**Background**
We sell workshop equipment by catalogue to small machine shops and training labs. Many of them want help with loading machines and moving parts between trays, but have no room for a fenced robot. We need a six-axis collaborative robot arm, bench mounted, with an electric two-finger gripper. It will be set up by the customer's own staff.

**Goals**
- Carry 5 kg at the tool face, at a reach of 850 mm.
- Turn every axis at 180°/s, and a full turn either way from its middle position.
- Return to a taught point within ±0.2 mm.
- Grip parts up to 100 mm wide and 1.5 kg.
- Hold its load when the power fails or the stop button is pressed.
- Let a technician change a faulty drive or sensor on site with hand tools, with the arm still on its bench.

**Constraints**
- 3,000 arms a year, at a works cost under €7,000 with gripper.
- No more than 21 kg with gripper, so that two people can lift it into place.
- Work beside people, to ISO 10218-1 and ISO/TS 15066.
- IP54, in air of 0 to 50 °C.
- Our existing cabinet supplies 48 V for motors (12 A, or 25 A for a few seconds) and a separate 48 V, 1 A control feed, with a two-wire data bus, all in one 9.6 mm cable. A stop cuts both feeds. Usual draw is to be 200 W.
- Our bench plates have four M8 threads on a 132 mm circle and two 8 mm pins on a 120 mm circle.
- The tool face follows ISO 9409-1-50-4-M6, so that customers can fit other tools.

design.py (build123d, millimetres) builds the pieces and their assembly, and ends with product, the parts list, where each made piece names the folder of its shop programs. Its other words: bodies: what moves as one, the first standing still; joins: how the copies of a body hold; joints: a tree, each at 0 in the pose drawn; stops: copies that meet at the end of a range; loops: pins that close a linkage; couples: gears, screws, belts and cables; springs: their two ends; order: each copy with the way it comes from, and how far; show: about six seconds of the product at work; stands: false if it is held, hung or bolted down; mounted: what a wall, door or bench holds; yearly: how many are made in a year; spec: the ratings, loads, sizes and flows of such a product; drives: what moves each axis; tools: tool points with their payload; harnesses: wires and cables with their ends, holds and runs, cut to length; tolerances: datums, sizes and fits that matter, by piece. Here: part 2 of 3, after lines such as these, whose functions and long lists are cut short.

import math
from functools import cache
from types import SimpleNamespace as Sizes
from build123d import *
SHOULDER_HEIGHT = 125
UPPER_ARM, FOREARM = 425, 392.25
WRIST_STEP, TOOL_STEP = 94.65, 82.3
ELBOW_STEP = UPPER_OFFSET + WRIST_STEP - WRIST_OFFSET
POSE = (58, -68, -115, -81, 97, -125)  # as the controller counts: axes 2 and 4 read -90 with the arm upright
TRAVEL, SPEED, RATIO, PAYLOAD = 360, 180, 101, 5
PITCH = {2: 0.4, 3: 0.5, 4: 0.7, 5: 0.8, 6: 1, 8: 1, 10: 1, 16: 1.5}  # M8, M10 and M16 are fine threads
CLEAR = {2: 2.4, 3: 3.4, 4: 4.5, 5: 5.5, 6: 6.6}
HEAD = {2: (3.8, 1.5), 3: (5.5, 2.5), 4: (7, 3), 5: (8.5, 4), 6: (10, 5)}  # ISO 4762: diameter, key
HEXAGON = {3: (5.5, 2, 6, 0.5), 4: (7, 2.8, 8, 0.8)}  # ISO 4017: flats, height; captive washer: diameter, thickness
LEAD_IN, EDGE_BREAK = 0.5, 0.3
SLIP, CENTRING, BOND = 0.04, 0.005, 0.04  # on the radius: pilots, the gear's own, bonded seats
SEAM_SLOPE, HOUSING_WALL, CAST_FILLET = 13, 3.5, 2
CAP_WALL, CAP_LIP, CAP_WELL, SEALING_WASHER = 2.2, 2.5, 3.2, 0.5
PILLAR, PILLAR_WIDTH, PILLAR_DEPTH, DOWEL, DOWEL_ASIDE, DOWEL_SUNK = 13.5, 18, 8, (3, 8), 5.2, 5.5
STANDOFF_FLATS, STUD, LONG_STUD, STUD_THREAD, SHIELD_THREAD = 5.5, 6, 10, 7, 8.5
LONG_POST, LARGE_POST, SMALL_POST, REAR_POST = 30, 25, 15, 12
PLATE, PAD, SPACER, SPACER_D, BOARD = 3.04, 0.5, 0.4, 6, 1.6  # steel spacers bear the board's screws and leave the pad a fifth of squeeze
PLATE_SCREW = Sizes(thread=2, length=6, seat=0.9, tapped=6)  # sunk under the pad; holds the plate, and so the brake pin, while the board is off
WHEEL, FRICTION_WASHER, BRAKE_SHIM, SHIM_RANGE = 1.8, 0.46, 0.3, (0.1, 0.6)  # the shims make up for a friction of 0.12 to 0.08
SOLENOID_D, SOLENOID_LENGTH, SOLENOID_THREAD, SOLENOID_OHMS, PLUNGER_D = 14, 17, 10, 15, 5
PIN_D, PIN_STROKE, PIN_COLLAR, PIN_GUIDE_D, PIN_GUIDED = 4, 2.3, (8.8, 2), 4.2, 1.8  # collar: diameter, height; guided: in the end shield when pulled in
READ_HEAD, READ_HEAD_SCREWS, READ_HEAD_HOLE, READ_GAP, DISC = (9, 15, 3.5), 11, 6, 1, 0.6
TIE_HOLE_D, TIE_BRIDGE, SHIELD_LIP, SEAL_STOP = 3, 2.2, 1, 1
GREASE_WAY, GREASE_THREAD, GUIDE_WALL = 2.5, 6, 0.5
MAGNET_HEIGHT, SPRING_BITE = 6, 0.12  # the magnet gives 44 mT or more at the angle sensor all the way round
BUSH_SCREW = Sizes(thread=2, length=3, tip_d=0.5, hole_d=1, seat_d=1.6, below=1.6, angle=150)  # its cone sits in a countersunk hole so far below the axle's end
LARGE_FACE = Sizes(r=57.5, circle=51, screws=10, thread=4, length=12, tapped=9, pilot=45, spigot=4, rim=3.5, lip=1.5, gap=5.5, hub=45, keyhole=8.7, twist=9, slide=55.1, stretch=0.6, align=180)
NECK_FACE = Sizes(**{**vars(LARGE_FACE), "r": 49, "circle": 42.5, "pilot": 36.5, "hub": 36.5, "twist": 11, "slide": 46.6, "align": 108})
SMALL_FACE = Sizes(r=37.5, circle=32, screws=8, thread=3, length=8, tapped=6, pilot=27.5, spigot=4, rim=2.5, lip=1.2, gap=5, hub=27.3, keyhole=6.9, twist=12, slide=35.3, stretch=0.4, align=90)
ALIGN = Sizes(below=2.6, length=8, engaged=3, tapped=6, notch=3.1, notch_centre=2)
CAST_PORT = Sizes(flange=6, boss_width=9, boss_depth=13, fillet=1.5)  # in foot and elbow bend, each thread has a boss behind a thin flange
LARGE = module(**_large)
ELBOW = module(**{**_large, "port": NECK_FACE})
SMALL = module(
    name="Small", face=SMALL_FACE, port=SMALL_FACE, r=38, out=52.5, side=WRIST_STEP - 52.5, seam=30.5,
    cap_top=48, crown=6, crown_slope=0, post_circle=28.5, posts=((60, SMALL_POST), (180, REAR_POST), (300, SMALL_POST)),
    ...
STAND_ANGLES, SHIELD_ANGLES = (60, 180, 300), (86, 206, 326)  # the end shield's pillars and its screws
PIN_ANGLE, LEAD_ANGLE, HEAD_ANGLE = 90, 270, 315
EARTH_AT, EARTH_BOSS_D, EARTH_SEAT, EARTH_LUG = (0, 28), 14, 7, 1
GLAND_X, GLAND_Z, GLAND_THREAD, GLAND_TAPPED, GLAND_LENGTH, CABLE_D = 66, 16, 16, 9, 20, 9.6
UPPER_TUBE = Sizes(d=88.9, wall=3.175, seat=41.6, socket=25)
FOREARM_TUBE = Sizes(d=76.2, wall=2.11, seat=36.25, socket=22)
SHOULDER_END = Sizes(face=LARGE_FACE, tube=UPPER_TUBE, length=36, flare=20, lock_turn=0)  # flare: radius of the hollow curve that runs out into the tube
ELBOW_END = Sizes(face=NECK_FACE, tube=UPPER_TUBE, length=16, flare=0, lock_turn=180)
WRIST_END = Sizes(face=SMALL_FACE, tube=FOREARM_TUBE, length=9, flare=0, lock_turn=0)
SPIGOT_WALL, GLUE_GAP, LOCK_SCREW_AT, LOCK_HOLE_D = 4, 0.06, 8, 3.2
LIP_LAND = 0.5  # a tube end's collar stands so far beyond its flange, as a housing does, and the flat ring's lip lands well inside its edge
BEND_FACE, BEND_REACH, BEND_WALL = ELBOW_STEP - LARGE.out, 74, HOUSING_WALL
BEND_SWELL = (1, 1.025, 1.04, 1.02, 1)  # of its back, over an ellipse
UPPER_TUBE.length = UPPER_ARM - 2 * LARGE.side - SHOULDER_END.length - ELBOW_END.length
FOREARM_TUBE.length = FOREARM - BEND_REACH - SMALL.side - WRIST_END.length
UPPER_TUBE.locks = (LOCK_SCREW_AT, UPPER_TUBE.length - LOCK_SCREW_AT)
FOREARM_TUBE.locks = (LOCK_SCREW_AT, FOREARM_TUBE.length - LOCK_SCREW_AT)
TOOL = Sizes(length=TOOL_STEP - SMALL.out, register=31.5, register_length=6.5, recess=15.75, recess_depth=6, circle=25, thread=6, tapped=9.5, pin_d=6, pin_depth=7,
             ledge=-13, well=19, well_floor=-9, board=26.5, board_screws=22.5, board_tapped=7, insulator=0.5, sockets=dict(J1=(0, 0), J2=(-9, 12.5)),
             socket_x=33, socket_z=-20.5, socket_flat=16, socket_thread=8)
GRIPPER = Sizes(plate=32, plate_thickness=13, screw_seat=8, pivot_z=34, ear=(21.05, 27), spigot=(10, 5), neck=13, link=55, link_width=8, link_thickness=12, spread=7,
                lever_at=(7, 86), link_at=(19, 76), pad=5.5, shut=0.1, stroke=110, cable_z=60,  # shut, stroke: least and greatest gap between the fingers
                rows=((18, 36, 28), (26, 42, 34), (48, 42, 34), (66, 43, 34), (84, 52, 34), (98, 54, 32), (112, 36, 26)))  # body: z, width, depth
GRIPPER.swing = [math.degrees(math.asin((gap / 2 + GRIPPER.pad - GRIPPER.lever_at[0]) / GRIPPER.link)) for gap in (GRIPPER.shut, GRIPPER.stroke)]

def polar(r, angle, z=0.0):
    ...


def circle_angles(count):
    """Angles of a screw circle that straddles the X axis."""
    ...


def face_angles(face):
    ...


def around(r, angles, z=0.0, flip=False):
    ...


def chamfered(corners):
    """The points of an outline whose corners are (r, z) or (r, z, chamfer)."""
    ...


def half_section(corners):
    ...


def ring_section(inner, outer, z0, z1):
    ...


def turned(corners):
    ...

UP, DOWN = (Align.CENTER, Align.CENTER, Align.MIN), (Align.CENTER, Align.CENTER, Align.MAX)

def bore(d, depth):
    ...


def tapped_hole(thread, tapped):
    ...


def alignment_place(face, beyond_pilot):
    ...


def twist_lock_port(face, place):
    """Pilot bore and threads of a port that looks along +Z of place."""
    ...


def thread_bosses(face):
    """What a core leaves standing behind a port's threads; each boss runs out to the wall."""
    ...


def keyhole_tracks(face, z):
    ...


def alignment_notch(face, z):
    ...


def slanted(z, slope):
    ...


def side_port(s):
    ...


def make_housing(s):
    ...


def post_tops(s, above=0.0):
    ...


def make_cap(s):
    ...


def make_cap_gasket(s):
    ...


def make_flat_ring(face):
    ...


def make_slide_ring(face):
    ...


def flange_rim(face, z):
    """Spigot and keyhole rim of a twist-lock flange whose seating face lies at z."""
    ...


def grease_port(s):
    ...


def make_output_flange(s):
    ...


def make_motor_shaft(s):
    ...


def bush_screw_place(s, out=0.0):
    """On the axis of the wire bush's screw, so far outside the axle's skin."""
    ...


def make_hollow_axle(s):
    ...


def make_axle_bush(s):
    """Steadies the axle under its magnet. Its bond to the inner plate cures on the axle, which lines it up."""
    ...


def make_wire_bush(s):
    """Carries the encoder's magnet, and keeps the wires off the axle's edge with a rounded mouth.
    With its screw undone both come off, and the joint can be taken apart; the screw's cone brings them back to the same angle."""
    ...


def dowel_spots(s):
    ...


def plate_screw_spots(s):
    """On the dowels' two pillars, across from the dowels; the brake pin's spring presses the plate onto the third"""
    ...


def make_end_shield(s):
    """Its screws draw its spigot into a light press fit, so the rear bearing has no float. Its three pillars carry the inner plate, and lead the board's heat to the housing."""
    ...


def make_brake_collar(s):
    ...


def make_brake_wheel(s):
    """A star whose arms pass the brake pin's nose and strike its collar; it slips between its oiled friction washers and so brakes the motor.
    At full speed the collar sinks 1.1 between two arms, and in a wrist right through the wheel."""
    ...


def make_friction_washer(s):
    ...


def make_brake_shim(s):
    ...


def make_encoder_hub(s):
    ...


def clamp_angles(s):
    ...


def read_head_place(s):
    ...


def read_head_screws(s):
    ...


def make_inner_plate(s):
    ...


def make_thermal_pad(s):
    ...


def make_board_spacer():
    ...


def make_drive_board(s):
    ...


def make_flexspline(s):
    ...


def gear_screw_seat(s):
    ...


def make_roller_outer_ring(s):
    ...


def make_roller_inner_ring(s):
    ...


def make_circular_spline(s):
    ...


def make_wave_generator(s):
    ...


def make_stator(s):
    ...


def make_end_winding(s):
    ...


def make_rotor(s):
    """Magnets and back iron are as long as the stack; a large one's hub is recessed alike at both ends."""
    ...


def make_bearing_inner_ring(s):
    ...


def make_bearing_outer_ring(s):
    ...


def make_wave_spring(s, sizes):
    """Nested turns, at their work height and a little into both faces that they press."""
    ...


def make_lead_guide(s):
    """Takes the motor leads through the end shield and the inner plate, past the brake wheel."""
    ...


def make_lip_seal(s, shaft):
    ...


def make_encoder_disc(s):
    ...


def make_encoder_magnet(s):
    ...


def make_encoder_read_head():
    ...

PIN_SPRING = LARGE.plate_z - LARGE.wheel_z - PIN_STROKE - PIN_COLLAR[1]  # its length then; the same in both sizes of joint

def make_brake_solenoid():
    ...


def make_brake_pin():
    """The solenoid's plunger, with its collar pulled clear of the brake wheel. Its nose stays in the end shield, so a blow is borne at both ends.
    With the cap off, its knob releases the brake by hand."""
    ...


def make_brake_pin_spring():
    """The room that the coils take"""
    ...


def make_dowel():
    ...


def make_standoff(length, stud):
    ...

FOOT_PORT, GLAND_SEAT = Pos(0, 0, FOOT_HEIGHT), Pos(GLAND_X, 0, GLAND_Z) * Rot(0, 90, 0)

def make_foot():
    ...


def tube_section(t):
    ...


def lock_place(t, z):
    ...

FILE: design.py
def make_tube(t):
    with BuildPart() as tube:
        revolve(half_section(tube_section(t)), Axis.Z)
        with Locations(*[lock_place(t, z) for z in t.locks]):
            bore(LOCK_HOLE_D, 2 * t.wall)
    return tube.part


def spigot_bore(t):
    return t.seat - GLUE_GAP - SPIGOT_WALL


def tube_end_section(e):
    """A flare stands here as its chord."""
    f, t = e.face, e.tube
    band, spigot, tip = f.rim + f.gap, t.seat - GLUE_GAP, e.length + t.socket
    rim = f.r + LIP_LAND
    band_top = e.length - math.sqrt(e.flare ** 2 - (t.d / 2 + e.flare - rim) ** 2) if e.flare else band + 1.5
    collar = [(rim, band, EDGE_BREAK), (rim, band_top)] if f.r > t.d / 2 else [(t.d / 2, band, EDGE_BREAK)]
    throat = f.hub - SPIGOT_WALL - 1
    mouth = [(spigot_bore(t), tip), (spigot_bore(t), e.length + 3.5), (throat, band + 2)]
    return [(throat, -f.spigot, LEAD_IN), *flange_rim(f, 0), (f.hub, band), *collar,
            (t.d / 2, e.length), (spigot, e.length), (spigot, tip, 1), *mouth]


def make_tube_end(e):
    with BuildPart() as end:
        with BuildSketch(Plane.XZ):
            Polygon(*chamfered(tube_end_section(e)), align=None)
            if e.flare:
                with Locations((e.tube.d / 2 + e.flare, e.length)):
                    Circle(e.flare, mode=Mode.SUBTRACT)
        revolve(axis=Axis.Z)
        extrude(keyhole_tracks(e.face, 0), e.face.rim, dir=(0, 0, 1), mode=Mode.SUBTRACT)
        extrude(alignment_notch(e.face, 0), e.face.spigot, dir=(0, 0, -1), mode=Mode.SUBTRACT)
        with Locations(Rot(0, 0, e.lock_turn) * lock_place(e.tube, e.length + LOCK_SCREW_AT)):
            bore(3, 12)
    return end.part


def bend_body(wall=0.0):
    """The elbow bend narrows from the joint's face to the forearm tube through a quarter turn."""
    big, small, sections = LARGE_FACE.r, FOREARM_TUBE.d / 2, []
    for step, swell in enumerate(BEND_SWELL):
        across, down = math.cos(math.pi * step / 8), math.sin(math.pi * step / 8)
        inner = Vector(BEND_REACH - (BEND_REACH - big) * across, 0, BEND_FACE - (BEND_FACE - small) * down)
        outer = Vector(BEND_REACH - (BEND_REACH + big) * across * swell, 0, BEND_FACE - (BEND_FACE + small) * down * swell)
        span = inner - outer
        sections.append(Face(Wire.make_circle(span.length / 2 - wall, Plane((inner + outer) / 2, span, span.cross(Vector(0, 1, 0))))))
    with BuildPart() as body:
        loft(sections)
    return body.part


BEND_PORT, BEND_SPIGOT = Pos(0, 0, BEND_FACE), Pos(BEND_REACH, 0, 0) * Rot(0, 90, 0)


def bend_room():
    """The cored hollow, with bosses left for the threads and a ring under the spigot"""
    with BuildPart() as room:
        add(bend_body(BEND_WALL))
        split(bisect_by=Plane.XY.offset(BEND_FACE - CAST_PORT.flange), keep=Keep.BOTTOM)
        split(bisect_by=Plane.YZ.offset(BEND_REACH - 5), keep=Keep.BOTTOM)
        fillet(room.faces().filter_by(GeomType.PLANE).edges(), CAST_FILLET)
        add(BEND_PORT * thread_bosses(LARGE_FACE), mode=Mode.SUBTRACT)
        fillet(room.edges(Select.NEW), CAST_PORT.fillet)
        with Locations(BEND_PORT * Pos(0, 0, 5)):
            Cylinder(LARGE_FACE.pilot - 2, CAST_PORT.flange + 6, align=DOWN)
        with Locations(BEND_SPIGOT * Pos(0, 0, -6)):
            Cylinder(FOREARM_TUBE.seat - BEND_WALL, FOREARM_TUBE.socket + 11, align=UP)
    return room.part


def make_elbow_bend():
    spigot = FOREARM_TUBE.seat - GLUE_GAP
    with BuildPart() as bend:
        add(bend_body())
        add(BEND_SPIGOT * turned([(0, -1), (spigot, -1), (spigot, FOREARM_TUBE.socket, 1), (0, FOREARM_TUBE.socket)]))
        add(bend_room(), mode=Mode.SUBTRACT)
        twist_lock_port(LARGE_FACE, BEND_PORT)
        with Locations(BEND_PORT):
            bore(2 * LARGE_FACE.pilot, CAST_PORT.flange)
        with Locations(BEND_SPIGOT * lock_place(FOREARM_TUBE, LOCK_SCREW_AT)):
            bore(3, 12)
    return bend.part


def tool_flange_section():
    t, f = TOOL, SMALL_FACE
    return [(0, t.well_floor), (t.well, t.well_floor), (t.well, t.ledge), (f.pilot, t.ledge), (f.pilot, -t.length, LEAD_IN), (f.r, -t.length, 0.2), (f.r, -t.register_length, 1.5),
            (t.register, -t.register_length), (t.register, 0, 0.8), (t.recess, 0, LEAD_IN), (t.recess, -t.recess_depth), (0, -t.recess_depth)]


TOOL_PORT, SOCKET_SEAT = Pos(0, 0, -TOOL.length) * Rot(180, 0, 0), Pos(TOOL.socket_x, 0, TOOL.socket_z) * Rot(0, 90, 0)


def make_tool_flange():
    t, f = TOOL, SMALL_FACE
    with BuildPart() as flange:
        revolve(half_section(tool_flange_section()), Axis.Z)
        with Locations(*around(t.circle, circle_angles(4))):
            tapped_hole(t.thread, t.tapped)
        with Locations((t.circle, 0)):
            bore(t.pin_d, t.pin_depth)
            bore(t.pin_d - 0.2, t.pin_depth + 1)
        twist_lock_port(f, TOOL_PORT)
        with Locations(*around(t.board_screws, (90, 270), t.ledge, flip=True)):
            tapped_hole(3, t.board_tapped)
        with Locations(SOCKET_SEAT):
            Box(t.socket_flat, 2 * f.r, 5, align=UP, mode=Mode.SUBTRACT)
            bore(t.socket_thread, 10)
    return flange.part


def make_tool_board():
    with BuildPart() as board:
        Cylinder(TOOL.board, BOARD, align=UP)
        with Locations(*around(TOOL.board_screws, (90, 270))):
            Hole(CLEAR[3] / 2)
    return board.part


def make_tool_board_insulator():
    """Parts the board's underside from the flange's ledge"""
    with BuildPart() as insulator:
        revolve(half_section(ring_section(TOOL.well - 2, TOOL.board + 0.5, 0, TOOL.insulator)), Axis.Z)
        with Locations(*around(TOOL.board_screws, (90, 270))):
            Hole(CLEAR[3] / 2)
    return insulator.part


# ---------------------------------------------------------------- screws and fittings
def key_socket(flats, z, depth):
    with BuildPart() as socket:
        with BuildSketch(Plane.XY.offset(z)):
            RegularPolygon(flats / 2, 6, major_radius=False)
        extrude(amount=-depth)
    return socket.part


def shank(d, length):
    return [(0, -length), (d / 2, -length, 0.12 * d), (d / 2, 0)]


@cache
def make_cap_screw(d, length):
    head, key = HEAD[d]
    with BuildPart() as screw:
        revolve(half_section([*shank(d, length), (head / 2, 0), (head / 2, d, 0.1 * d), (0, d)]), Axis.Z)
        add(key_socket(key, d, 0.55 * d), mode=Mode.SUBTRACT)
    return screw.part


@cache
def make_button_screw(length, washer=0.0):
    """With a washer, that one is captive under the head."""
    head = [(r, z + washer) for r, z in ((2.85, 0.25), (2.6, 0.66), (2, 1.25), (1.2, 1.65), (0, 1.65))]
    underside = [(3, 0), (3, washer), (2.85, washer)] if washer else [(2.85, 0)]
    with BuildPart() as screw:
        revolve(half_section([*shank(3, length - washer), *underside, *head]), Axis.Z)
        add(key_socket(2, 1.65 + washer, 1.1), mode=Mode.SUBTRACT)
    return screw.part


def make_set_screw(length):
    with BuildPart() as screw:
        revolve(half_section([*shank(3, length), (0, 0)]), Axis.Z)
        add(key_socket(1.5, 0, 1.5), mode=Mode.SUBTRACT)
    return screw.part


def make_bush_screw():
    b = BUSH_SCREW
    with BuildPart() as screw:
        revolve(half_section([(0, -b.length), (b.thread / 2, -b.length, (b.thread - b.tip_d) / 2), (b.thread / 2, 0, 0.2), (0, 0)]), Axis.Z)
        add(key_socket(0.9, 0, 1.2), mode=Mode.SUBTRACT)
    return screw.part


def flange_screw_reach(face):
    return face.length - HEXAGON[face.thread][3]


def make_flange_screw(face):
    flats, height, washer_d, washer = HEXAGON[face.thread]
    with BuildPart() as screw:
        revolve(half_section([*shank(face.thread, flange_screw_reach(face)), (washer_d / 2, 0), (washer_d / 2, washer), (0, washer)]), Axis.Z)
        with BuildSketch(Plane.XY.offset(washer)):
            RegularPolygon(flats / 2, 6, major_radius=False)
        extrude(amount=height)
    return screw.part


def make_cable_gland():
    with BuildPart() as gland:
        revolve(half_section([(CABLE_D / 2, -8), (GLAND_THREAD / 2, -8, LEAD_IN), (GLAND_THREAD / 2, 0), (8.5, 0), (8.5, GLAND_LENGTH, 2.5), (CABLE_D / 2, GLAND_LENGTH)]), Axis.Z)
        for z, height in ((0, 4), (8, 8)):
            with BuildSketch(Plane.XY.offset(z)):
                RegularPolygon(9.5, 6, major_radius=False)
                Circle(GLAND_THREAD / 2 - 1, mode=Mode.SUBTRACT)
            extrude(amount=height)
    return gland.part


CLIP_BASE, CLIP_BORE, CLIP_RISE, CLIP_AT = (1.5, 8, 12), 4, 4, 15


def make_cable_clip():
    """The bundle lies along Z; the adhesive base looks along +X."""
    with BuildPart() as clip:
        Cylinder(CLIP_BORE / 2 + 1, 6)
        with Locations((CLIP_RISE - CLIP_BASE[0] / 2, 0)):
            Box(*CLIP_BASE)
        Hole(CLIP_BORE / 2)
        with Locations((-CLIP_BORE / 2, 0)):
            Box(CLIP_BORE, 2.4, 6, mode=Mode.SUBTRACT)
    return clip.part


def clip_place(bore_r, z):
    return Pos(math.sqrt(bore_r ** 2 - (CLIP_BASE[1] / 2) ** 2) - CLIP_RISE, 0, z + CLIP_AT)


SOCKET_BACK, SOCKET_FRONT, PLUG_AXIS, PLUG_TAIL = 6, 9, 16, 16  # the plug passes the barrel of wrist 1 with 3 to spare
SOCKET_NUT = (10, 2.5)  # flats, height


def make_tool_socket():
    """M8 eight-pin panel connector, IEC 61076-2-104, threaded all along. It is turned until its key points the plug's tail at the tool,
    and locked there by its nut. Pins and key are left out"""
    r = TOOL.socket_thread / 2
    return turned([(0, -SOCKET_BACK), (r, -SOCKET_BACK, LEAD_IN), (r, SOCKET_FRONT, LEAD_IN), (0, SOCKET_FRONT)])


def make_tool_socket_nut():
    flats, height = SOCKET_NUT
    with BuildPart() as nut:
        with BuildSketch():
            RegularPolygon(flats / 2, 6, major_radius=False, rotation=30)
            Circle(TOOL.socket_thread / 2, mode=Mode.SUBTRACT)
        extrude(amount=height)
    return nut.part


def make_gripper_plug():
    with BuildPart() as plug:
        revolve(half_section([(4, 4), (5.2, 4), (5.2, 11), (4.5, 11), (4.5, PLUG_AXIS + 4.5, 1.5), (0, PLUG_AXIS + 4.5), (0, SOCKET_FRONT), (4, SOCKET_FRONT)]), Axis.Z)
        with Locations(Pos(0, 0, PLUG_AXIS) * Rot(0, -90, 0)):
            Cone(4, 3, PLUG_TAIL, align=UP)
    return plug.part


# ---------------------------------------------------------------- the bought gripper
def make_gripper_bracket():
    g, t = GRIPPER, TOOL
    floor = g.plate_thickness - g.spigot[1] - 0.5
    with BuildPart() as bracket:
        revolve(half_section([(0, -3), (t.recess - SLIP, -3, LEAD_IN), (t.recess - SLIP, 0), (g.plate, 0, LEAD_IN), (g.plate, g.plate_thickness, 1),
                              (g.spigot[0], g.plate_thickness, LEAD_IN), (g.spigot[0], floor), (0, floor)]), Axis.Z)
        with Locations((t.circle, 0)):
            Cylinder(t.pin_d / 2 - 0.05, 5, align=DOWN)
        with BuildSketch(Plane.YZ.offset(g.ear[0])):
            with Locations((0, g.pivot_z)):
                Rectangle(20, g.pivot_z - 2, align=(Align.CENTER, Align.MAX))
                Circle(10)
                Circle(CLEAR[5] / 2, mode=Mode.SUBTRACT)
        ear = extrude(amount=g.ear[1] - g.ear[0])
        mirror(ear, Plane.YZ)
        with Locations(*around(t.circle, circle_angles(4), g.plate_thickness)):
            bore(HEAD[t.thread][0] + 1, g.plate_thickness - g.screw_seat)
            bore(CLEAR[t.thread], g.plate_thickness)
    return bracket.part


def gripper_pivots(x):
    return [Rot(0, 0, turn) * Pos(x, 0, GRIPPER.pivot_z) * Rot(0, 90, 0) for turn in (0, 180)]


def make_gripper_body():
    """Its neck seats on the bracket and its spigot stands in it, so it can't tilt about the two screws"""
    g = GRIPPER
    spigot, tip, root = g.spigot[0] - 0.02, g.plate_thickness - g.spigot[1], g.rows[0][0]
    with BuildPart() as body:
        for z, width, depth in g.rows:
            with BuildSketch(Plane.XY.offset(z)):
                RectangleRounded(width, depth, 6)
        loft(ruled=True)
        revolve(half_section([(0, tip), (spigot, tip, LEAD_IN), (spigot, g.plate_thickness), (g.neck, g.plate_thickness), (g.neck, root), (0, root)]), Axis.Z)
        with Locations((0, 0, g.link_at[1] - 6)):
            Box(70, g.link_thickness + 0.4, g.link, align=UP, mode=Mode.SUBTRACT)
        with Locations(*[Pos(way * x, 0, z) * Rot(90, 0, 0) for x, z in (g.lever_at, g.link_at) for way in (1, -1)]):
            Cylinder(2.05, g.link_thickness + 9, mode=Mode.SUBTRACT)
        with Locations(*gripper_pivots(g.ear[0])):
            bore(5, 12)
    return body.part


def make_gripper_link(hub):
    """A forked link of a finger's parallelogram; the levers' hubs are geared together."""
    g = GRIPPER
    with BuildPart() as link:
        with BuildSketch(Plane.XZ):
            SlotCenterPoint((0, g.link / 2), (0, g.link), g.link_width)
            Circle(hub)
        extrude(amount=g.link_thickness / 2, both=True)
        with Locations((0, 0, g.link)):
            Box(20, g.link_thickness / 2 + 0.4, 26, mode=Mode.SUBTRACT)
            Cylinder(2, g.link_thickness, rotation=(90, 0, 0))
        Cylinder(2, g.link_thickness + 8, rotation=(90, 0, 0))
    return link.part


def make_gripper_finger():
    g = GRIPPER
    heel = (g.link_at[0] - g.lever_at[0], g.link_at[1] - g.lever_at[1])
    with BuildPart() as finger:
        with BuildSketch(Plane.XZ):
            SlotCenterPoint((heel[0] / 2, heel[1] / 2), heel, g.link_width)
            Rectangle(7, 8, align=(Align.CENTER, Align.MIN))
            with Locations((0, 0), heel):
                Circle(2.05, mode=Mode.SUBTRACT)
        extrude(amount=g.link_thickness / 4, both=True)
        with BuildSketch(Plane.XZ):
            Polygon((-g.pad, 5), (4.5, 5), (3.5, 20), (0, 25), (-g.pad, 25), align=None)
        extrude(amount=7, both=True)
    return finger.part


def link_places(at):
    return [Rot(0, 0, turn) * Pos(at[0], 0, at[1]) * Rot(0, GRIPPER.spread, 0) for turn in (0, 180)]


def link_tips(at):
    return [place * Pos(0, 0, GRIPPER.link) * Rot(0, -GRIPPER.spread, 0) for place in link_places(at)]


# ---------------------------------------------------------------- where the modules stand: M a housing, O its output
NEXT_WRIST = Pos(0, 0, -WRIST_STEP) * Rot(0, -90, 0)
O1 = Pos(0, 0, SHOULDER_HEIGHT)
M1 = O1 * Rot(0, 0, POSE[0] - 90)
O2 = M1 * side_port(LARGE) * Pos(0, 0, LARGE.out)
M2 = O2 * Rot(0, 0, POSE[1] - 90)
M3 = M2 * Pos(UPPER_ARM, 0, 0) * Rot(0, 0, 180)
O3 = M3 * Rot(0, 0, POSE[2] + 180)
BEND = O3 * Pos(0, 0, -ELBOW_STEP)
M4 = BEND * Pos(FOREARM, 0, 0) * Rot(0, 180, 0)
O4 = M4 * Rot(0, 0, 90 - POSE[3])
M5 = O4 * NEXT_WRIST
O5 = M5 * Rot(0, 0, 180 - POSE[4])
M6 = O5 * NEXT_WRIST
O6 = M6 * Rot(0, 0, -POSE[5])
TOOL_FACE = O6 * Pos(0, 0, -TOOL_STEP) * Rot(180, 0, 0)
SHOULDER_PORT, ELBOW_PORT, WRIST_PORT = M2 * side_port(LARGE), M3 * side_port(ELBOW), M4 * side_port(SMALL)
CLIPS = [SHOULDER_PORT * clip_place(spigot_bore(UPPER_TUBE), SHOULDER_END.length), ELBOW_PORT * clip_place(spigot_bore(UPPER_TUBE), ELBOW_END.length),
         BEND * BEND_SPIGOT * clip_place(FOREARM_TUBE.seat - BEND_WALL, 0), WRIST_PORT * Rot(0, 0, 180) * clip_place(spigot_bore(FOREARM_TUBE), WRIST_END.length)]

LINKS = ("foot", "shoulder link", "upper arm", "forearm", "wrist 1 link", "wrist 2 link", "tool")
AXES = [Sizes(n=n, name=name, s=s, at=at, output=output, housing=housing, link=LINKS[n + (n < 2)], output_link=LINKS[n + (n >= 2)])
        for n, (name, s, at, output, housing) in enumerate([
            ("base", LARGE, M1, O1, "Large housing-1"), ("shoulder", LARGE, M2, O2, "Large housing-2"), ("elbow", LARGE, M3, O3, "Elbow housing-1"),
            ("wrist 1", SMALL, M4, O4, "Small housing-1"), ("wrist 2", SMALL, M5, O5, "Small housing-2"), ("wrist 3", SMALL, M6, O6, "Small housing-3")])]


def in_housings(size, piece, places=lambda s: [Pos()]):
    """Copies of a piece in each housing of that size, or with size None in all six."""
    return [a.at * place * piece for a in AXES if size in (a.s, None) for place in places(a.s)]


def on_outputs(size, piece, places=lambda s: [Pos()]):
    return [a.output * place * piece for a in AXES if size in (a.s, None) for place in places(a.s)]


def levels(*names):
    return lambda s: [Pos(0, 0, getattr(s, name)) for name in names]


def flange_screws(face):
    return around(face.circle, face_angles(face), face.rim)


def alignment_screw(face):
    return alignment_place(face, ALIGN.length - ALIGN.engaged)


FLIP = Rot(180, 0, 0)
at_face = lambda s: [Pos(0, 0, -s.out)]
at_flange_screws = lambda s: [Pos(0, 0, -s.out) * place for place in flange_screws(s.face)]
at_gear_screws = lambda s: around(s.gear_circle, circle_angles(s.gear_screws), gear_screw_seat(s), flip=True)
at_output_screws = lambda s: around(s.output_circle, circle_angles(s.output_screws), s.output_seat, flip=True)
at_windings = lambda s: [Pos(0, 0, s.stack_z) * FLIP, Pos(0, 0, s.stack_z + s.stack)]
at_bearings = levels("front_bearing", "rear_bearing")
at_motor_seal = lambda s: [Pos(0, 0, s.seal_floor) * FLIP]
at_output_seal = lambda s: [Pos(0, 0, s.spline_face - s.seal_width - 0.5)]
at_friction_washers = lambda s: [Pos(0, 0, s.wheel_z - FRICTION_WASHER), Pos(0, 0, s.wheel_z + WHEEL)]
at_lead_guide = lambda s: [Pos(polar(s.lead_circle, LEAD_ANGLE, s.winding_roof + SHIELD_LIP))]
at_shield_screws = lambda s: around(s.post_circle, SHIELD_ANGLES, s.shield_top)
at_dowels = lambda s: [Pos(*at, s.plate_z - DOWEL_SUNK) for at in dowel_spots(s)]
at_plate_screws = lambda s: [Pos(*at, s.plate_z + PLATE_SCREW.seat) for at in plate_screw_spots(s)]
at_spacers = lambda s: around(s.post_circle, clamp_angles(s), s.plate_z + PLATE)
at_board_screws = lambda s: around(s.post_circle, STAND_ANGLES, s.board_top)
at_posts = lambda length: lambda s: around(s.post_circle, [angle for angle, post in s.posts if post == length], s.board_top)
at_solenoid = lambda s: [Pos(polar(s.pin_circle, PIN_ANGLE, s.plate_z + PLATE))]
at_pin_spring = lambda s: [Pos(polar(s.pin_circle, PIN_ANGLE, s.plate_z - PIN_SPRING))]
at_read_head = lambda s: [Pos(0, 0, s.plate_z) * read_head_place(s)]
at_read_head_screws = lambda s: [Pos(0, 0, s.plate_z - READ_HEAD[2]) * place * FLIP for place in read_head_screws(s)]
at_axle = lambda s: [Rot(0, 0, BUSH_SCREW.angle)]
at_bush_screw = lambda s: [at_axle(s)[0] * bush_screw_place(s, BUSH_SCREW.length - (BUSH_SCREW.seat_d - BUSH_SCREW.tip_d) / 2)]
at_pad = lambda s: [Pos(0, 0, s.plate_z + PLATE)]
at_gasket = lambda s: [slanted(s.seam, SEAM_SLOPE).location]
TUBE_PORTS = ((SHOULDER_PORT, LARGE_FACE), (ELBOW_PORT, NECK_FACE), (WRIST_PORT, SMALL_FACE))

if __name__ == "__main__":
    large_housing, large_ring, small_ring = make_housing(LARGE), make_flat_ring(LARGE_FACE), make_flat_ring(SMALL_FACE)
    large_slide, small_slide, align_screw = make_slide_ring(LARGE_FACE), make_slide_ring(SMALL_FACE), make_set_screw(ALIGN.length)
    large_screw, small_screw, lock_screw = make_flange_screw(LARGE_FACE), make_flange_screw(SMALL_FACE), make_set_screw(6)
    lever, link, finger = make_gripper_link(6.8), make_gripper_link(4.5), make_gripper_finger()
    upper_tube, forearm_tube = SHOULDER_PORT * Pos(0, 0, SHOULDER_END.length), WRIST_PORT * Pos(0, 0, WRIST_END.length)
    assembly = Compound(children=[
        Pos() * make_foot(),  # Foot-1
        GLAND_SEAT * make_cable_gland(),  # Cable gland-1
        Pos(*EARTH_AT, EARTH_SEAT + 2 * EARTH_LUG) * make_cap_screw(4, 8),  # Earth screw-1
        *[place * large_housing for place in (M1, M2)],  # Large housing
        M3 * make_housing(ELBOW),  # Elbow housing-1
        *in_housings(SMALL, make_housing(SMALL)),  # Small housing
        *in_housings(LARGE, make_cap(LARGE)),  # Large cap
        *in_housings(LARGE, make_cap_gasket(LARGE), at_gasket),  # Large cap gasket
        *in_housings(LARGE, make_stator(LARGE)),  # Large stator
        *in_housings(LARGE, make_end_winding(LARGE), at_windings),  # Large end winding
        *in_housings(LARGE, make_rotor(LARGE)),  # Large rotor
        *in_housings(LARGE, make_motor_shaft(LARGE)),  # Large motor shaft
        *in_housings(LARGE, make_bearing_inner_ring(LARGE), at_bearings),  # Large bearing inner ring
        *in_housings(LARGE, make_bearing_outer_ring(LARGE), at_bearings),  # Large bearing outer ring
        *in_housings(LARGE, make_wave_spring(LARGE, LARGE.preload_spring), levels("preload_z")),  # Large preload spring
        *in_housings(LARGE, make_wave_spring(LARGE, LARGE.brake_spring), levels("brake_spring_z")),  # Large brake spring
        *in_housings(LARGE, make_lead_guide(LARGE), at_lead_guide),  # Large lead guide
        *in_housings(LARGE, make_end_shield(LARGE)),  # Large end shield
        *in_housings(LARGE, make_lip_seal(LARGE, LARGE.shaft), at_motor_seal),  # Large motor seal
        *in_housings(LARGE, make_wave_generator(LARGE)),  # Large wave generator
        *in_housings(LARGE, make_flexspline(LARGE)),  # Large flexspline
        *in_housings(LARGE, make_roller_outer_ring(LARGE)),  # Large crossed roller outer ring
        *in_housings(LARGE, make_cap_screw(LARGE_FACE.thread, LARGE.gear_screw), at_gear_screws),  # Large gear screw
        *on_outputs(LARGE, make_roller_inner_ring(LARGE)),  # Large crossed roller inner ring
        *on_outputs(LARGE, make_circular_spline(LARGE)),  # Large circular spline
        *on_outputs(LARGE, make_output_flange(LARGE)),  # Large output flange
        *on_outputs(LARGE, make_cap_screw(LARGE_FACE.thread, LARGE.output_screw), at_output_screws),  # Large output screw

        *on_outputs(LARGE, make_lip_seal(LARGE, LARGE.shaft - 1), at_output_seal),  # Large output seal
        *in_housings(LARGE, make_hollow_axle(LARGE), at_axle),  # Large hollow axle
        *on_outputs(LARGE, make_encoder_magnet(LARGE)),  # Large encoder magnet
        *in_housings(LARGE, make_wire_bush(LARGE), at_axle),  # Large wire bush
        *on_outputs(LARGE, large_screw, at_flange_screws),  # Large flange screw
        *on_outputs(LARGE, large_slide, at_face),  # Large slide ring
        *on_outputs(LARGE, large_ring, at_face),  # Large flat ring
        *in_housings(LARGE, make_brake_collar(LARGE)),  # Large brake collar
        *in_housings(LARGE, make_brake_shim(LARGE), levels("shim_z")),  # Large brake shim
        *in_housings(LARGE, make_friction_washer(LARGE), at_friction_washers),  # Large friction washer
        *in_housings(LARGE, make_brake_wheel(LARGE), levels("wheel_z")),  # Large brake wheel
        *in_housings(LARGE, make_encoder_hub(LARGE)),  # Large encoder hub
        *in_housings(LARGE, make_encoder_disc(LARGE)),  # Large encoder disc
        *in_housings(LARGE, make_inner_plate(LARGE), levels("plate_z")),  # Large inner plate
        *in_housings(LARGE, make_axle_bush(LARGE), levels("plate_z")),  # Large axle bush
        *in_housings(LARGE, make_thermal_pad(LARGE), at_pad),  # Large thermal pad
        *in_housings(LARGE, make_drive_board(LARGE), levels("board_z")),  # Large drive board
        *in_housings(SMALL, make_cap(SMALL)),  # Small cap
        *in_housings(SMALL, make_cap_gasket(SMALL), at_gasket),  # Small cap gasket
        *in_housings(SMALL, make_stator(SMALL)),  # Small stator
        *in_housings(SMALL, make_end_winding(SMALL), at_windings),  # Small end winding
        *in_housings(SMALL, make_rotor(SMALL)),  # Small rotor
        *in_housings(SMALL, make_motor_shaft(SMALL)),  # Small motor shaft
        *in_housings(SMALL, make_bearing_inner_ring(SMALL), at_bearings),  # Small bearing inner ring
        *in_housings(SMALL, make_bearing_outer_ring(SMALL), at_bearings),  # Small bearing outer ring
        *in_housings(SMALL, make_wave_spring(SMALL, SMALL.preload_spring), levels("preload_z")),  # Small wave spring
        *in_housings(SMALL, make_wave_spring(SMALL, SMALL.brake_spring), levels("brake_spring_z")),  # Small brake spring
        *in_housings(SMALL, make_lead_guide(SMALL), at_lead_guide),  # Small lead guide
        *in_housings(SMALL, make_end_shield(SMALL)),  # Small end shield
        *in_housings(SMALL, make_lip_seal(SMALL, SMALL.shaft), at_motor_seal),  # Small motor seal
        *in_housings(SMALL, make_wave_generator(SMALL)),  # Small wave generator
        *in_housings(SMALL, make_flexspline(SMALL)),  # Small flexspline
        *in_housings(SMALL, make_roller_outer_ring(SMALL)),  # Small crossed roller outer ring
        *in_housings(SMALL, make_cap_screw(SMALL_FACE.thread, SMALL.gear_screw), at_gear_screws),  # Small gear screw
        *on_outputs(SMALL, make_roller_inner_ring(SMALL)),  # Small crossed roller inner ring
        *on_outputs(SMALL, make_circular_spline(SMALL)),  # Small circular spline
        *on_outputs(SMALL, make_output_flange(SMALL)),  # Small output flange
        *on_outputs(SMALL, make_cap_screw(SMALL_FACE.thread, SMALL.output_screw), at_output_screws),  # Small output screw
        *on_outputs(SMALL, make_lip_seal(SMALL, SMALL.shaft - 1), at_output_seal),  # Small output seal
        *in_housings(SMALL, make_hollow_axle(SMALL), at_axle),  # Small hollow axle
        *on_outputs(SMALL, make_encoder_magnet(SMALL)),  # Small encoder magnet
        *in_housings(SMALL, make_wire_bush(SMALL), at_axle),  # Small wire bush
        *on_outputs(SMALL, small_screw, at_flange_screws),  # Small flange screw
        *on_outputs(SMALL, small_slide, at_face),  # Small slide ring
        *on_outputs(SMALL, small_ring, at_face),  # Small flat ring
        *in_housings(SMALL, make_brake_collar(SMALL)),  # Small brake collar
        *in_housings(SMALL, make_brake_shim(SMALL), levels("shim_z")),  # Small brake shim
        *in_housings(SMALL, make_friction_washer(SMALL), at_friction_washers),  # Small friction washer
        *in_housings(SMALL, make_brake_wheel(SMALL), levels("wheel_z")),  # Small brake wheel
        *in_housings(SMALL, make_encoder_hub(SMALL)),  # Small encoder hub
        *in_housings(SMALL, make_encoder_disc(SMALL)),  # Small encoder disc
        *in_housings(SMALL, make_inner_plate(SMALL), levels("plate_z")),  # Small inner plate
        *in_housings(SMALL, make_axle_bush(SMALL), levels("plate_z")),  # Small axle bush
        *in_housings(SMALL, make_thermal_pad(SMALL), at_pad),  # Small thermal pad
        *in_housings(SMALL, make_drive_board(SMALL), levels("board_z")),  # Small drive board
        *in_housings(None, make_cap_screw(3, 10), at_shield_screws),  # Shield screw
        *in_housings(None, make_dowel(), at_dowels),  # Plate dowel
        *in_housings(None, make_cap_screw(PLATE_SCREW.thread, PLATE_SCREW.length), at_plate_screws),  # Plate screw
        *in_housings(None, make_board_spacer(), at_spacers),  # Board spacer
        *in_housings(None, make_brake_solenoid(), at_solenoid),  # Brake solenoid
        *in_housings(None, make_brake_pin(), at_solenoid),  # Brake pin
        *in_housings(None, make_brake_pin_spring(), at_pin_spring),  # Brake pin spring
        *in_housings(None, make_encoder_read_head(), at_read_head),  # Encoder read head
        *in_housings(None, make_cap_screw(2, 6), at_read_head_screws),  # Read head screw
        *in_housings(None, make_bush_screw(), at_bush_screw),  # Wire bush screw
        *in_housings(LARGE, make_cap_screw(3, 10), at_board_screws),  # Board screw
        *in_housings(LARGE, make_standoff(LONG_POST, STUD), at_posts(LONG_POST)),  # Long cap post
        *in_housings(LARGE, make_standoff(LARGE_POST, STUD), at_posts(LARGE_POST)),  # Large cap post
        *in_housings(SMALL, make_standoff(SMALL_POST, LONG_STUD), at_posts(SMALL_POST)),  # Small cap post
        *in_housings(SMALL, make_standoff(REAR_POST, LONG_STUD), at_posts(REAR_POST)),  # Small rear cap post
        *in_housings(None, make_button_screw(8, SEALING_WASHER), lambda s: post_tops(s, CAP_WALL)),  # Cap screw
        *on_outputs(None, make_set_screw(4), lambda s: [grease_port(s)]),  # Grease plug
        *on_outputs(None, align_screw, lambda s: [Pos(0, 0, -s.out) * alignment_screw(s.face)]),  # Alignment screw
        *[port * alignment_screw(face) * align_screw for port, face in TUBE_PORTS],  # Alignment screw
        SHOULDER_PORT * make_tube_end(SHOULDER_END),  # Shoulder tube end-1
        upper_tube * make_tube(UPPER_TUBE),  # Upper arm tube-1
        ELBOW_PORT * make_tube_end(ELBOW_END),  # Elbow tube end-1
        BEND * make_elbow_bend(),  # Elbow bend-1
        forearm_tube * make_tube(FOREARM_TUBE),  # Forearm tube-1
        WRIST_PORT * make_tube_end(WRIST_END),  # Wrist tube end-1
        *[at * lock_place(t, z) * lock_screw for at, t in ((upper_tube, UPPER_TUBE), (forearm_tube, FOREARM_TUBE)) for z in t.locks],  # Tube lock screw
        *[place * make_cable_clip() for place in CLIPS],  # Cable clip
        *[SHOULDER_PORT * place * large_screw for place in flange_screws(LARGE_FACE)],  # Large flange screw
        *[ELBOW_PORT * place * large_screw for place in flange_screws(NECK_FACE)],  # Large flange screw
        *[WRIST_PORT * place * small_screw for place in flange_screws(SMALL_FACE)],  # Small flange screw
        SHOULDER_PORT * large_slide,  # Large slide ring-4
        ELBOW_PORT * make_slide_ring(NECK_FACE),  # Neck slide ring-1
        WRIST_PORT * small_slide,  # Small slide ring-4
        SHOULDER_PORT * large_ring,  # Large flat ring-4
        ELBOW_PORT * make_flat_ring(NECK_FACE),  # Neck flat ring-1
        WRIST_PORT * small_ring,  # Small flat ring-4
        TOOL_FACE * make_tool_flange(),  # Tool flange-1
        TOOL_FACE * Pos(0, 0, TOOL.ledge) * FLIP * make_tool_board_insulator(),  # Tool board insulator-1
        TOOL_FACE * Pos(0, 0, TOOL.ledge - TOOL.insulator) * FLIP * make_tool_board(),  # Tool board-1
        *[TOOL_FACE * place * make_button_screw(8) for place in around(TOOL.board_screws, (90, 270), TOOL.ledge - TOOL.insulator - BOARD, flip=True)],  # Tool board screw
        TOOL_FACE * SOCKET_SEAT * make_tool_socket(),  # Tool socket-1
        TOOL_FACE * SOCKET_SEAT * make_tool_socket_nut(),  # Tool socket nut-1
        TOOL_FACE * SOCKET_SEAT * make_gripper_plug(),  # Gripper plug-1
        TOOL_FACE * make_gripper_bracket(),  # Gripper bracket-1
        *[TOOL_FACE * place * make_cap_screw(6, 16) for place in around(TOOL.circle, circle_angles(4), GRIPPER.screw_seat)],  # Tool screw
        TOOL_FACE * make_gripper_body(),  # Gripper body-1
        *[TOOL_FACE * place * make_cap_screw(5, 16) for place in gripper_pivots(GRIPPER.ear[1])],  # Gripper screw
        *[TOOL_FACE * place * lever for place in link_places(GRIPPER.lever_at)],  # Gripper lever
        *[TOOL_FACE * place * link for place in link_places(GRIPPER.link_at)],  # Gripper link
        *[TOOL_FACE * place * finger for place in link_tips(GRIPPER.lever_at)],  # Gripper finger
    ])


# ---------------------------------------------------------------- the product
def point(place, x=0.0, y=0.0, z=0.0):
    return [round(v, 4) for v in (place * Pos(x, y, z)).position]


def way(place, x=0.0, y=0.0, z=0.0):
    return [round(v, 7) for v in (place * Pos(x, y, z)).position - place.position]


def numbered(name, count, after=0):
    return [f"{name}-{after + k + 1}" for k in range(count)]


def several(a, name, count):
    """Axis a's copies of a piece: one of its size if the name is in lower case, else one that all six share."""
    return numbered(name, count, a.n * count) if name[0].isupper() else numbered(f"{a.s.name} {name}", count, a.n % 3 * count)


def one(a, name):
    return several(a, name, 1)[0]


def thread(male, d, start, end):
    return {"male": male, "d": d, "pitch": PITCH[d], "from": list(start), "to": list(end)}


def made(name, material, finish, **more):
    return {name: {"folder": name.lower().replace(" ", "_"), "material": material, "finish": finish, **more}}


def bought(what, material, finish, grams, **more):
    return {"bought": what, "material": material, "finish": finish, "grams": grams, **more}


def standoff(length, stud):
    return bought(f"male-female hexagon standoff M3 x {length} + {stud}, 5.5 across flats, steel", "steel", "zinc steel", round(0.19 * length, 1),
                  threads=[thread(True, 3, (0, 0, 0), (0, 0, -stud)), thread(False, 3, (0, 0, length), (0, 0, length - STUD_THREAD))])


GREY, BLUE, BRIGHT = "#66625f paint", "#8fb8cf plastic", "aluminium"
CAST, BAR = "aluminium A356", "aluminium 6061-T6"
# Catalogue data of the units in each size of module; masses in grams
LARGE.units = Sizes(gear="average load limit 108 N m, repeated peak 157 N m, tilting moment 258 N m", bearing="ball bearing 6806-2RS, 30 x 42 x 7",
                    motor="1.5 N m continuous in the shut joint, peak 3.9 N m, 0.12 N m/A (TQ RoboDrive ILM85x23 in delta, rotor on a hub to drawing)",
                    flexspline=130, outer_ring=480, inner_ring=330, spline=220, cam=170, stator=290, winding=84, rotor=255, races=(9, 17), shim=1.8, magnet=10, small_parts=2.5)
SMALL.units = Sizes(gear="average load limit 11 N m, repeated peak 28 N m, tilting moment 74 N m", motor="0.25 N m, peak 0.7 N m, 0.08 N m/A", bearing="ball bearing 6802-2RS, 15 x 24 x 5",
                    flexspline=45, outer_ring=165, inner_ring=85, spline=45, cam=30, stator=40, winding=17, rotor=35, races=(2.5, 4.5), shim=0.5, magnet=3, small_parts=1)


def wave_spring(s, w, use):
    return bought(f"{w.turns}-turn {'nested ' * (w.turns > 1)}wave spring for {use}, bore {2 * s.bearing}, strip {s.wave_wall} x {w.strip}, free height {w.free}, {w.newtons} N at {w.height}",
                  "spring steel", "blackened steel", round(w.turns * s.bearing * s.wave_wall * w.strip / 22, 1), flexible=True)


def module_pieces(s):
    u, f, size = s.units, s.face, s.name
    gear = f"strain wave reducer, hollow hat unit {s.gear_size}, ratio {RATIO - 1} ({RATIO} at the circular spline), {u.gear}, with crossed roller bearing, input bore {2 * s.cam_bore:g} H6"
    motor = f"frameless torque motor {2 * s.stator:g} x {s.stack}, bore {2 * s.rotor_bore}, {u.motor}, 48 V, 3100 rpm"
    foot = s.spline_face + s.spline_width
    seal = lambda shaft: bought(f"shaft seal {2 * shaft:g} x {2 * (shaft + s.seal_section):g} x {s.seal_width}, NBR", "rubber NBR", "black rubber", u.small_parts)
    return {
        **made(f"{size} housing", CAST, GREY), **made(f"{size} cap", "PC-ABS", BLUE), **made(f"{size} cap gasket", "foam", "#55524f rubber"),
        **made(f"{size} motor shaft", "steel C45", "steel"), **made(f"{size} end shield", BAR, BRIGHT), **made(f"{size} output flange", "aluminium 7075-T6", BRIGHT),
        **made(f"{size} hollow axle", "stainless steel 304", "stainless steel"), **made(f"{size} slide ring", "PTFE", "white plastic", flexible=True),
        **made(f"{size} flat ring", "rubber NBR", "black rubber"), **made(f"{size} brake collar", "steel C45", "steel"), **made(f"{size} brake wheel", "steel C45", "blackened steel"),
        **made(f"{size} encoder hub", "steel C45", "steel"), **made(f"{size} inner plate", "aluminium 5052-H32", BRIGHT),
        **made(f"{size} thermal pad", "silicone", "grey rubber"), **made(f"{size} drive board", "FR4", "green"), **made(f"{size} friction washer", "phosphor bronze", "bronze"),
        **made(f"{size} axle bush", "PA6", "white plastic"), **made(f"{size} wire bush", BAR, BRIGHT),
        f"{size} brake shim": bought(f"shim ring {2 * s.collar:g} x {2 * s.shim:g} x {BRAKE_SHIM}, DIN 988; {SHIM_RANGE[0]} to {SHIM_RANGE[1]}, picked for a measured brake torque of {s.slip_torque} N m",
                                     "steel", "steel", u.shim),
        f"{size} stator": bought(motor, "laminated silicon steel", "steel", u.stator),
        f"{size} end winding": bought(motor, "copper, potted", "copper", u.winding),
        f"{size} rotor": bought(motor, "steel ring with neodymium magnets", "nickel", u.rotor),
        f"{size} bearing inner ring": bought(u.bearing, "bearing steel", "steel", u.races[0]),
        f"{size} bearing outer ring": bought(u.bearing, "bearing steel", "steel", u.races[1]),
        f"{size} lead guide": bought(f"nylon tube {s.lead_hole_d} x {GUIDE_WALL}, cut to length", "PA12", "white plastic", round(u.small_parts / 6, 1)),
        f"{size} motor seal": seal(s.shaft), f"{size} output seal": seal(s.shaft - 1),
        f"{size} wave generator": bought(gear, "alloy steel", "bright steel", u.cam),
        f"{size} flexspline": bought(gear, "alloy steel", "bright steel", u.flexspline),
        f"{size} circular spline": bought(gear, "ductile iron", "blackened steel", u.spline),
        f"{size} crossed roller outer ring": bought(gear, "bearing steel", "steel", u.outer_ring),
        f"{size} crossed roller inner ring": bought(gear, "bearing steel", "steel", u.inner_ring, threads=[
            thread(False, f.thread, polar(s.output_circle, angle, foot), polar(s.output_circle, angle, foot + f.tapped)) for angle in circle_angles(s.output_screws)]),
        f"{size} gear screw": {"bought": f"ISO4762 M{f.thread}x{s.gear_screw}"},
        f"{size} output screw": {"bought": f"ISO4762 M{f.thread}x{s.output_screw}"},
        f"{size} flange screw": bought(f"hexagon screw M{f.thread}x{f.length} 10.9 with captive washer", "steel", "zinc steel", 0.9 * u.small_parts,
                                       threads=[thread(True, f.thread, (0, 0, 0), (0, 0, -flange_screw_reach(f)))]),
        f"{size} encoder disc": bought(f"reflective optical encoder disc {2 * s.disc:g}, with index track", "stainless steel", "chrome", 2 * u.small_parts),
        f"{size} encoder magnet": bought(f"absolute encoder ring magnet {2 * s.magnet:g} x {2 * s.magnet_bore:g} x {MAGNET_HEIGHT}, N42SH, magnetised across", "neodymium", "nickel", u.magnet),
    }


SOLENOID = (f"tubular pull solenoid 12 V with conical pole, held at 0.6 W (9.6 W for 0.1 s to pull in: 2.4 N cold, 1.4 N hot), {SOLENOID_OHMS} ohm, {SOLENOID_D} x {SOLENOID_LENGTH}, stroke {PIN_STROKE}, "
            "with hardened brake pin, release knob and return spring (wire 0.3, free length 19, 0.82 to 1.03 N)")
HAND = f"electric two-finger gripper 24 V, 40 N, for parts to 2 kg, stroke {GRIPPER.stroke}, motor with encoder and self-locking lead screw"
pieces = {
    **made("Foot", CAST, BRIGHT), **module_pieces(LARGE), **module_pieces(SMALL), **made("Elbow housing", CAST, GREY), **made("Elbow bend", CAST, GREY),
    **made("Upper arm tube", BAR, BRIGHT), **made("Forearm tube", BAR, BRIGHT), **made("Shoulder tube end", BAR, BRIGHT), **made("Elbow tube end", BAR, BRIGHT),
    **made("Wrist tube end", BAR, BRIGHT), **made("Neck flat ring", "rubber NBR", "black rubber"), **made("Tool flange", BAR, BRIGHT), **made("Tool board", "FR4", "green"),
    **made("Neck slide ring", "PTFE", "white plastic", flexible=True), **made("Tool board insulator", "PET", "white plastic"),
    "Large preload spring": wave_spring(LARGE, LARGE.preload_spring, "the preload"), "Large brake spring": wave_spring(LARGE, LARGE.brake_spring, "the brake"),
    "Small wave spring": wave_spring(SMALL, SMALL.preload_spring, "the preload"), "Small brake spring": wave_spring(SMALL, SMALL.brake_spring, "the brake"),
    "Long cap post": standoff(LONG_POST, STUD), "Large cap post": standoff(LARGE_POST, STUD), "Small cap post": standoff(SMALL_POST, LONG_STUD),
    "Small rear cap post": standoff(REAR_POST, LONG_STUD),
    "Plate dowel": {"bought": f"ISO2338 {DOWEL[0]}x{DOWEL[1]}"},
    "Board spacer": bought(f"shim washer {CLEAR[3]} x {SPACER_D} x {SPACER}, self-adhesive", "stainless steel", "stainless steel", 0.06),
    "Brake solenoid": bought(SOLENOID, "steel and copper", "zinc steel", 16, threads=[thread(True, SOLENOID_THREAD, (0, 0, 0), (0, 0, -PLATE))]),
    "Brake pin": bought(SOLENOID, "hardened steel", "steel", 4.6),
    "Brake pin spring": bought(SOLENOID, "spring steel", "steel", 0.07, flexible=True),
    "Encoder read head": bought("reflective optical encoder read head 3.3 V, quadrature and index, with leads", "PBT", "black plastic", 1),
    # Screws, standoffs and grease plugs go in with medium threadlocker, the M2 with weak; the cap screws go in dry, and so does the earth screw, into a masked thread
    "Plate screw": {"bought": f"ISO4762 M{PLATE_SCREW.thread}x{PLATE_SCREW.length}"},
    "Read head screw": {"bought": "ISO4762 M2x6"}, "Board screw": {"bought": "ISO4762 M3x10"}, "Shield screw": {"bought": "ISO4762 M3x10"},
    "Cap screw": bought("button head screw M3x8, A2, with captive nylon sealing washer", "stainless steel", "stainless steel", 0.7,
                        threads=[thread(True, 3, (0, 0, 0), (0, 0, SEALING_WASHER - 8))]),
    "Wire bush screw": bought(f"set screw with cone point M{BUSH_SCREW.thread}x{BUSH_SCREW.length}, ISO 4027, A4", "stainless steel", "stainless steel", 0.05,
                              threads=[thread(True, BUSH_SCREW.thread, (0, 0, 0), (0, 0, -BUSH_SCREW.length))]),
    "Alignment screw": {"bought": f"ISO4026 M3x{ALIGN.length}"},
    "Grease plug": {"bought": "ISO4026 M3x4"}, "Tube lock screw": {"bought": "ISO4026 M3x6"}, "Tool board screw": {"bought": "ISO7380 M3x8"},
    "Tool screw": {"bought": "ISO4762 M6x16"}, "Gripper screw": {"bought": "ISO4762 M5x16"}, "Earth screw": {"bought": "ISO4762 M4x8"},
    "Cable gland": bought("cable gland M16 x 1.5, short, IP68, for cable of 5 to 10", "PA6", "black plastic", 7, threads=[thread(True, GLAND_THREAD, (0, 0, 0), (0, 0, -8))]),
    "Cable clip": bought("self-adhesive cable clip for a bundle of 4, base 8 x 12", "PA66", "white plastic", 0.3),
    "Tool socket": bought("M8 8-pin panel connector with leads, positionable, 30 V 1.5 A", "brass", "nickel", 5, threads=[thread(True, 8, (0, 0, SOCKET_FRONT), (0, 0, -SOCKET_BACK))]),
    "Tool socket nut": bought(f"thin sealing lock nut M8x1, hexagon {SOCKET_NUT[0]}, {SOCKET_NUT[1]} thick", "brass", "nickel", 0.9, threads=[thread(False, 8, (0, 0, 0), (0, 0, SOCKET_NUT[1]))]),
    "Gripper plug": bought("M8 8-pin angled plug, moulded on the gripper's cable", "TPU and brass", "black plastic", 6, threads=[thread(False, 8, (0, 0, 4), (0, 0, SOCKET_FRONT))]),
    "Gripper bracket": bought("gripper mounting bracket for ISO 9409-1-50-4-M6", "aluminium", BRIGHT, 130),
    "Gripper body": bought(HAND, "aluminium", BRIGHT, 420, threads=[
        thread(False, 5, point(place), point(place, z=-12)) for place in gripper_pivots(GRIPPER.ear[0])]),
    "Gripper lever": bought(HAND, "aluminium", "black paint", 16), "Gripper link": bought(HAND, "aluminium", "black paint", 14),
    "Gripper finger": bought(HAND, "aluminium", "black paint", 9),
}


def cap_posts(a):
    pair = several(a, "cap post", 2)
    return [*pair, one(a, "rear cap post")] if a.s is SMALL else [one(a, "Long cap post"), *pair, *several(a, "Board screw", 3)]


def ones(a, *names):
    return [one(a, name) for name in names]


def wave_springs(a):
    """The one that preloads the bearings, and the one that presses the brake."""
    return ones(a, "preload spring" if a.s is LARGE else "wave spring", "brake spring")


def spacers(a):
    return numbered("Board spacer", len(clamp_angles(a.s)), sum(len(clamp_angles(before.s)) for before in AXES[:a.n]))


def face_screws(a):
    return several(a, "flange screw", a.s.face.screws)


SHOULDER_SCREWS, ELBOW_SCREWS = (numbered("Large flange screw", LARGE_FACE.screws, k * LARGE_FACE.screws) for k in (3, 4))
WRIST_SCREWS = numbered("Small flange screw", SMALL_FACE.screws, 3 * SMALL_FACE.screws)
bodies = {name: [] for name in LINKS}
bodies["foot"] += ["Foot-1", "Cable gland-1", "Earth screw-1"]
bodies["upper arm"] += ["Shoulder tube end-1", "Upper arm tube-1", "Elbow tube end-1", *numbered("Tube lock screw", 2), *SHOULDER_SCREWS, *ELBOW_SCREWS, "Large flat ring-4", "Neck flat ring-1",
                        "Large slide ring-4", "Neck slide ring-1", "Alignment screw-7", "Alignment screw-8", *numbered("Cable clip", 2)]
bodies["forearm"] += ["Elbow bend-1", "Forearm tube-1", "Wrist tube end-1", *numbered("Tube lock screw", 2, 2), *WRIST_SCREWS, "Small flat ring-4",
                      "Small slide ring-4", "Alignment screw-9", *numbered("Cable clip", 2, 2)]
bodies["tool"] += ["Tool flange-1", "Tool board insulator-1", "Tool board-1", *numbered("Tool board screw", 2), "Tool socket-1", "Tool socket nut-1", "Gripper plug-1", "Gripper bracket-1",
                   *numbered("Tool screw", 4), "Gripper body-1", *numbered("Gripper screw", 2)]
TUBE_ENDS = {"Shoulder tube end-1": "Upper arm tube-1", "Elbow tube end-1": "Upper arm tube-1", "Elbow bend-1": "Forearm tube-1", "Wrist tube end-1": "Forearm tube-1"}
joins = [[end, other, "glue"] for (end, tube), clip in zip(TUBE_ENDS.items(), numbered("Cable clip", len(CLIPS))) for other in (tube, clip)]
joints, couples, drives, stops, springs, loops = [], [], [], [], [], []

for a in AXES:
    s, rotor, brake, wheel = a.s, f"{a.name} rotor", f"{a.name} brake pin", f"{a.name} brake wheel"
    shaft, flange = ones(a, "motor shaft", "output flange")
    bodies[a.link] += [a.housing, *ones(a, "cap", "cap gasket", "stator", "lead guide", "end shield", "motor seal", "flexspline", "crossed roller outer ring", "inner plate",
                                        "axle bush", "thermal pad", "drive board", "Brake solenoid", "Brake pin spring", "Encoder read head"),
                       *several(a, "end winding", 2), *several(a, "bearing outer ring", 2), *several(a, "gear screw", s.gear_screws), *several(a, "Shield screw", 3),
                       *several(a, "Plate dowel", 2), *several(a, "Plate screw", 2), *spacers(a), *several(a, "Read head screw", 2), wave_springs(a)[0], *cap_posts(a), *several(a, "Cap screw", 3)]
    bodies[a.output_link] += [*ones(a, "crossed roller inner ring", "circular spline", "output flange", "output seal", "hollow axle", "encoder magnet", "wire bush",
                                    "Wire bush screw", "slide ring", "flat ring", "Grease plug", "Alignment screw"),
                              *several(a, "output screw", s.output_screws), *face_screws(a)]
    bodies[rotor] = [*ones(a, "motor shaft", "rotor", "wave generator", "brake collar", "brake shim", "encoder hub", "encoder disc"), wave_springs(a)[1],
                     *several(a, "bearing inner ring", 2), *several(a, "friction washer", 2)]
    bodies[brake], bodies[wheel] = [one(a, "Brake pin")], [one(a, "brake wheel")]
    # The seals are drawn at their seats' size, without the rubber jacket's 0.25 of oversize that gives the press
    joins += [[one(a, "stator"), a.housing, "glue"], [one(a, "rotor"), shaft, "glue"], [one(a, "hollow axle"), flange, "press"],
              [*ones(a, "encoder disc", "encoder hub"), "glue"], [*ones(a, "encoder magnet", "wire bush"), "glue"], [one(a, "end shield"), a.housing, "press"],
              [one(a, "cap gasket"), a.housing, "glue"], *[[copy, one(a, "inner plate"), "glue"] for copy in (one(a, "axle bush"), *spacers(a))],
              *[[dowel, one(a, "end shield"), "press"] for dowel in several(a, "Plate dowel", 2)],
              [one(a, "motor seal"), a.housing, "press"], [one(a, "output seal"), flange, "press"], [*ones(a, "lead guide", "end shield"), "glue"],
              *[[copy, shaft, "press"] for copy in (*ones(a, "wave generator", "brake collar", "encoder hub"), *several(a, "bearing inner ring", 2))]]
    # Axes 1 and 2 carry their housing round a fixed output; the wrist axes point out of their outputs.
    # No axis has a stop: folded beyond about 160 degrees, the elbow brings the wrist onto the shoulder, which the controller's limits prevent:
    # 145 degrees from straight at the elbow, and 75 from upright at the shoulder, for the bench's sake.
    sense = 1 if s is LARGE else -1
    joints += [{"name": a.name, "type": "hinge", "on": LINKS[a.n], "moves": LINKS[a.n + 1], "at": point(a.at, z=gear_screw_seat(s) + s.outer_ring / 2),
                "axis": way(a.at, z=sense), "range": [-TRAVEL - POSE[a.n], TRAVEL - POSE[a.n]]},
               {"name": rotor, "type": "hinge", "on": a.link, "moves": rotor, "at": point(a.at), "axis": way(a.at, z=-1 if a.n < 2 else sense)},
               {"name": wheel, "type": "hinge", "on": rotor, "moves": wheel, "at": point(a.at, z=s.wheel_z), "axis": way(a.at, z=1),
                "holds_by": [several(a, "friction washer", 2)[1], one(a, "brake wheel")]},
               {"name": brake, "type": "slide", "on": a.link, "moves": brake, "at": point(a.at * at_solenoid(s)[0]), "axis": way(a.at, z=-1), "range": [0, PIN_STROKE]}]
    couples.append({"follows": rotor, "drive": a.name, "ratio": RATIO, "between": ones(a, "wave generator", "circular spline"), "unit": True})
    drives.append({"joint": a.name, "by": ones(a, "stator", "rotor"), "rated": s.rated, "peak": s.peak, "speed": SPEED, "brake": True})
    # The pin is drawn pulled in, as under power. Its solenoid holds it there against the spring, and is not listed as a drive
    stops += [{"joint": brake, "at": end, "between": ones(a, "Brake pin", "Brake solenoid")} for end in (0, PIN_STROKE)]
    seat = a.at * at_pin_spring(s)[0]
    springs.append({"copy": one(a, "Brake pin spring"), "from": [a.link, point(seat, z=PIN_SPRING)], "to": [brake, point(seat)]})

for k, name in enumerate(("grip", "second lever")):
    lever_body, link_body, finger_body = (f"gripper {part} {k + 1}" for part in ("lever", "link", "finger"))
    bodies |= {lever_body: [f"Gripper lever-{k + 1}"], link_body: [f"Gripper link-{k + 1}"], finger_body: [f"Gripper finger-{k + 1}"]}
    pin = lambda places: {"at": point(TOOL_FACE * places[k]), "axis": way(TOOL_FACE * places[k], y=1)}
    swing = [round(limit - GRIPPER.spread, 1) for limit in GRIPPER.swing]
    joints += [{"name": name, "type": "hinge", "on": "tool", "moves": lever_body, **pin(link_places(GRIPPER.lever_at)), "range": swing},
               {"name": link_body, "type": "hinge", "on": "tool", "moves": link_body, **pin(link_places(GRIPPER.link_at))},
               {"name": finger_body, "type": "hinge", "on": lever_body, "moves": finger_body, **pin(link_tips(GRIPPER.lever_at))}]
    loops.append({"between": [link_body, finger_body], **pin(link_tips(GRIPPER.link_at))})
couples.append({"follows": "second lever", "drive": "grip", "ratio": 1, "between": ["Gripper lever-2", "Gripper lever-1"], "unit": True})
# The gripper has no brake, but a lead screw that locks itself; that screw, its motor and the levers' teeth are not drawn
# Its torque is that of 40 N at the end of each of the two levers.
drives.append({"joint": "grip", "by": ["Gripper body-1", "Gripper lever-1"], "rated": 4.4, "peak": 5, "speed": 90, "brake": True})


def put(copies, place=None, travel=40, z=1):
    """A step that brings copies in along Z of place."""
    copies = [copies] if isinstance(copies, str) else copies
    return {"put": copies} if place is None else {"put": copies, "from": way(place, z=z), "travel": travel}
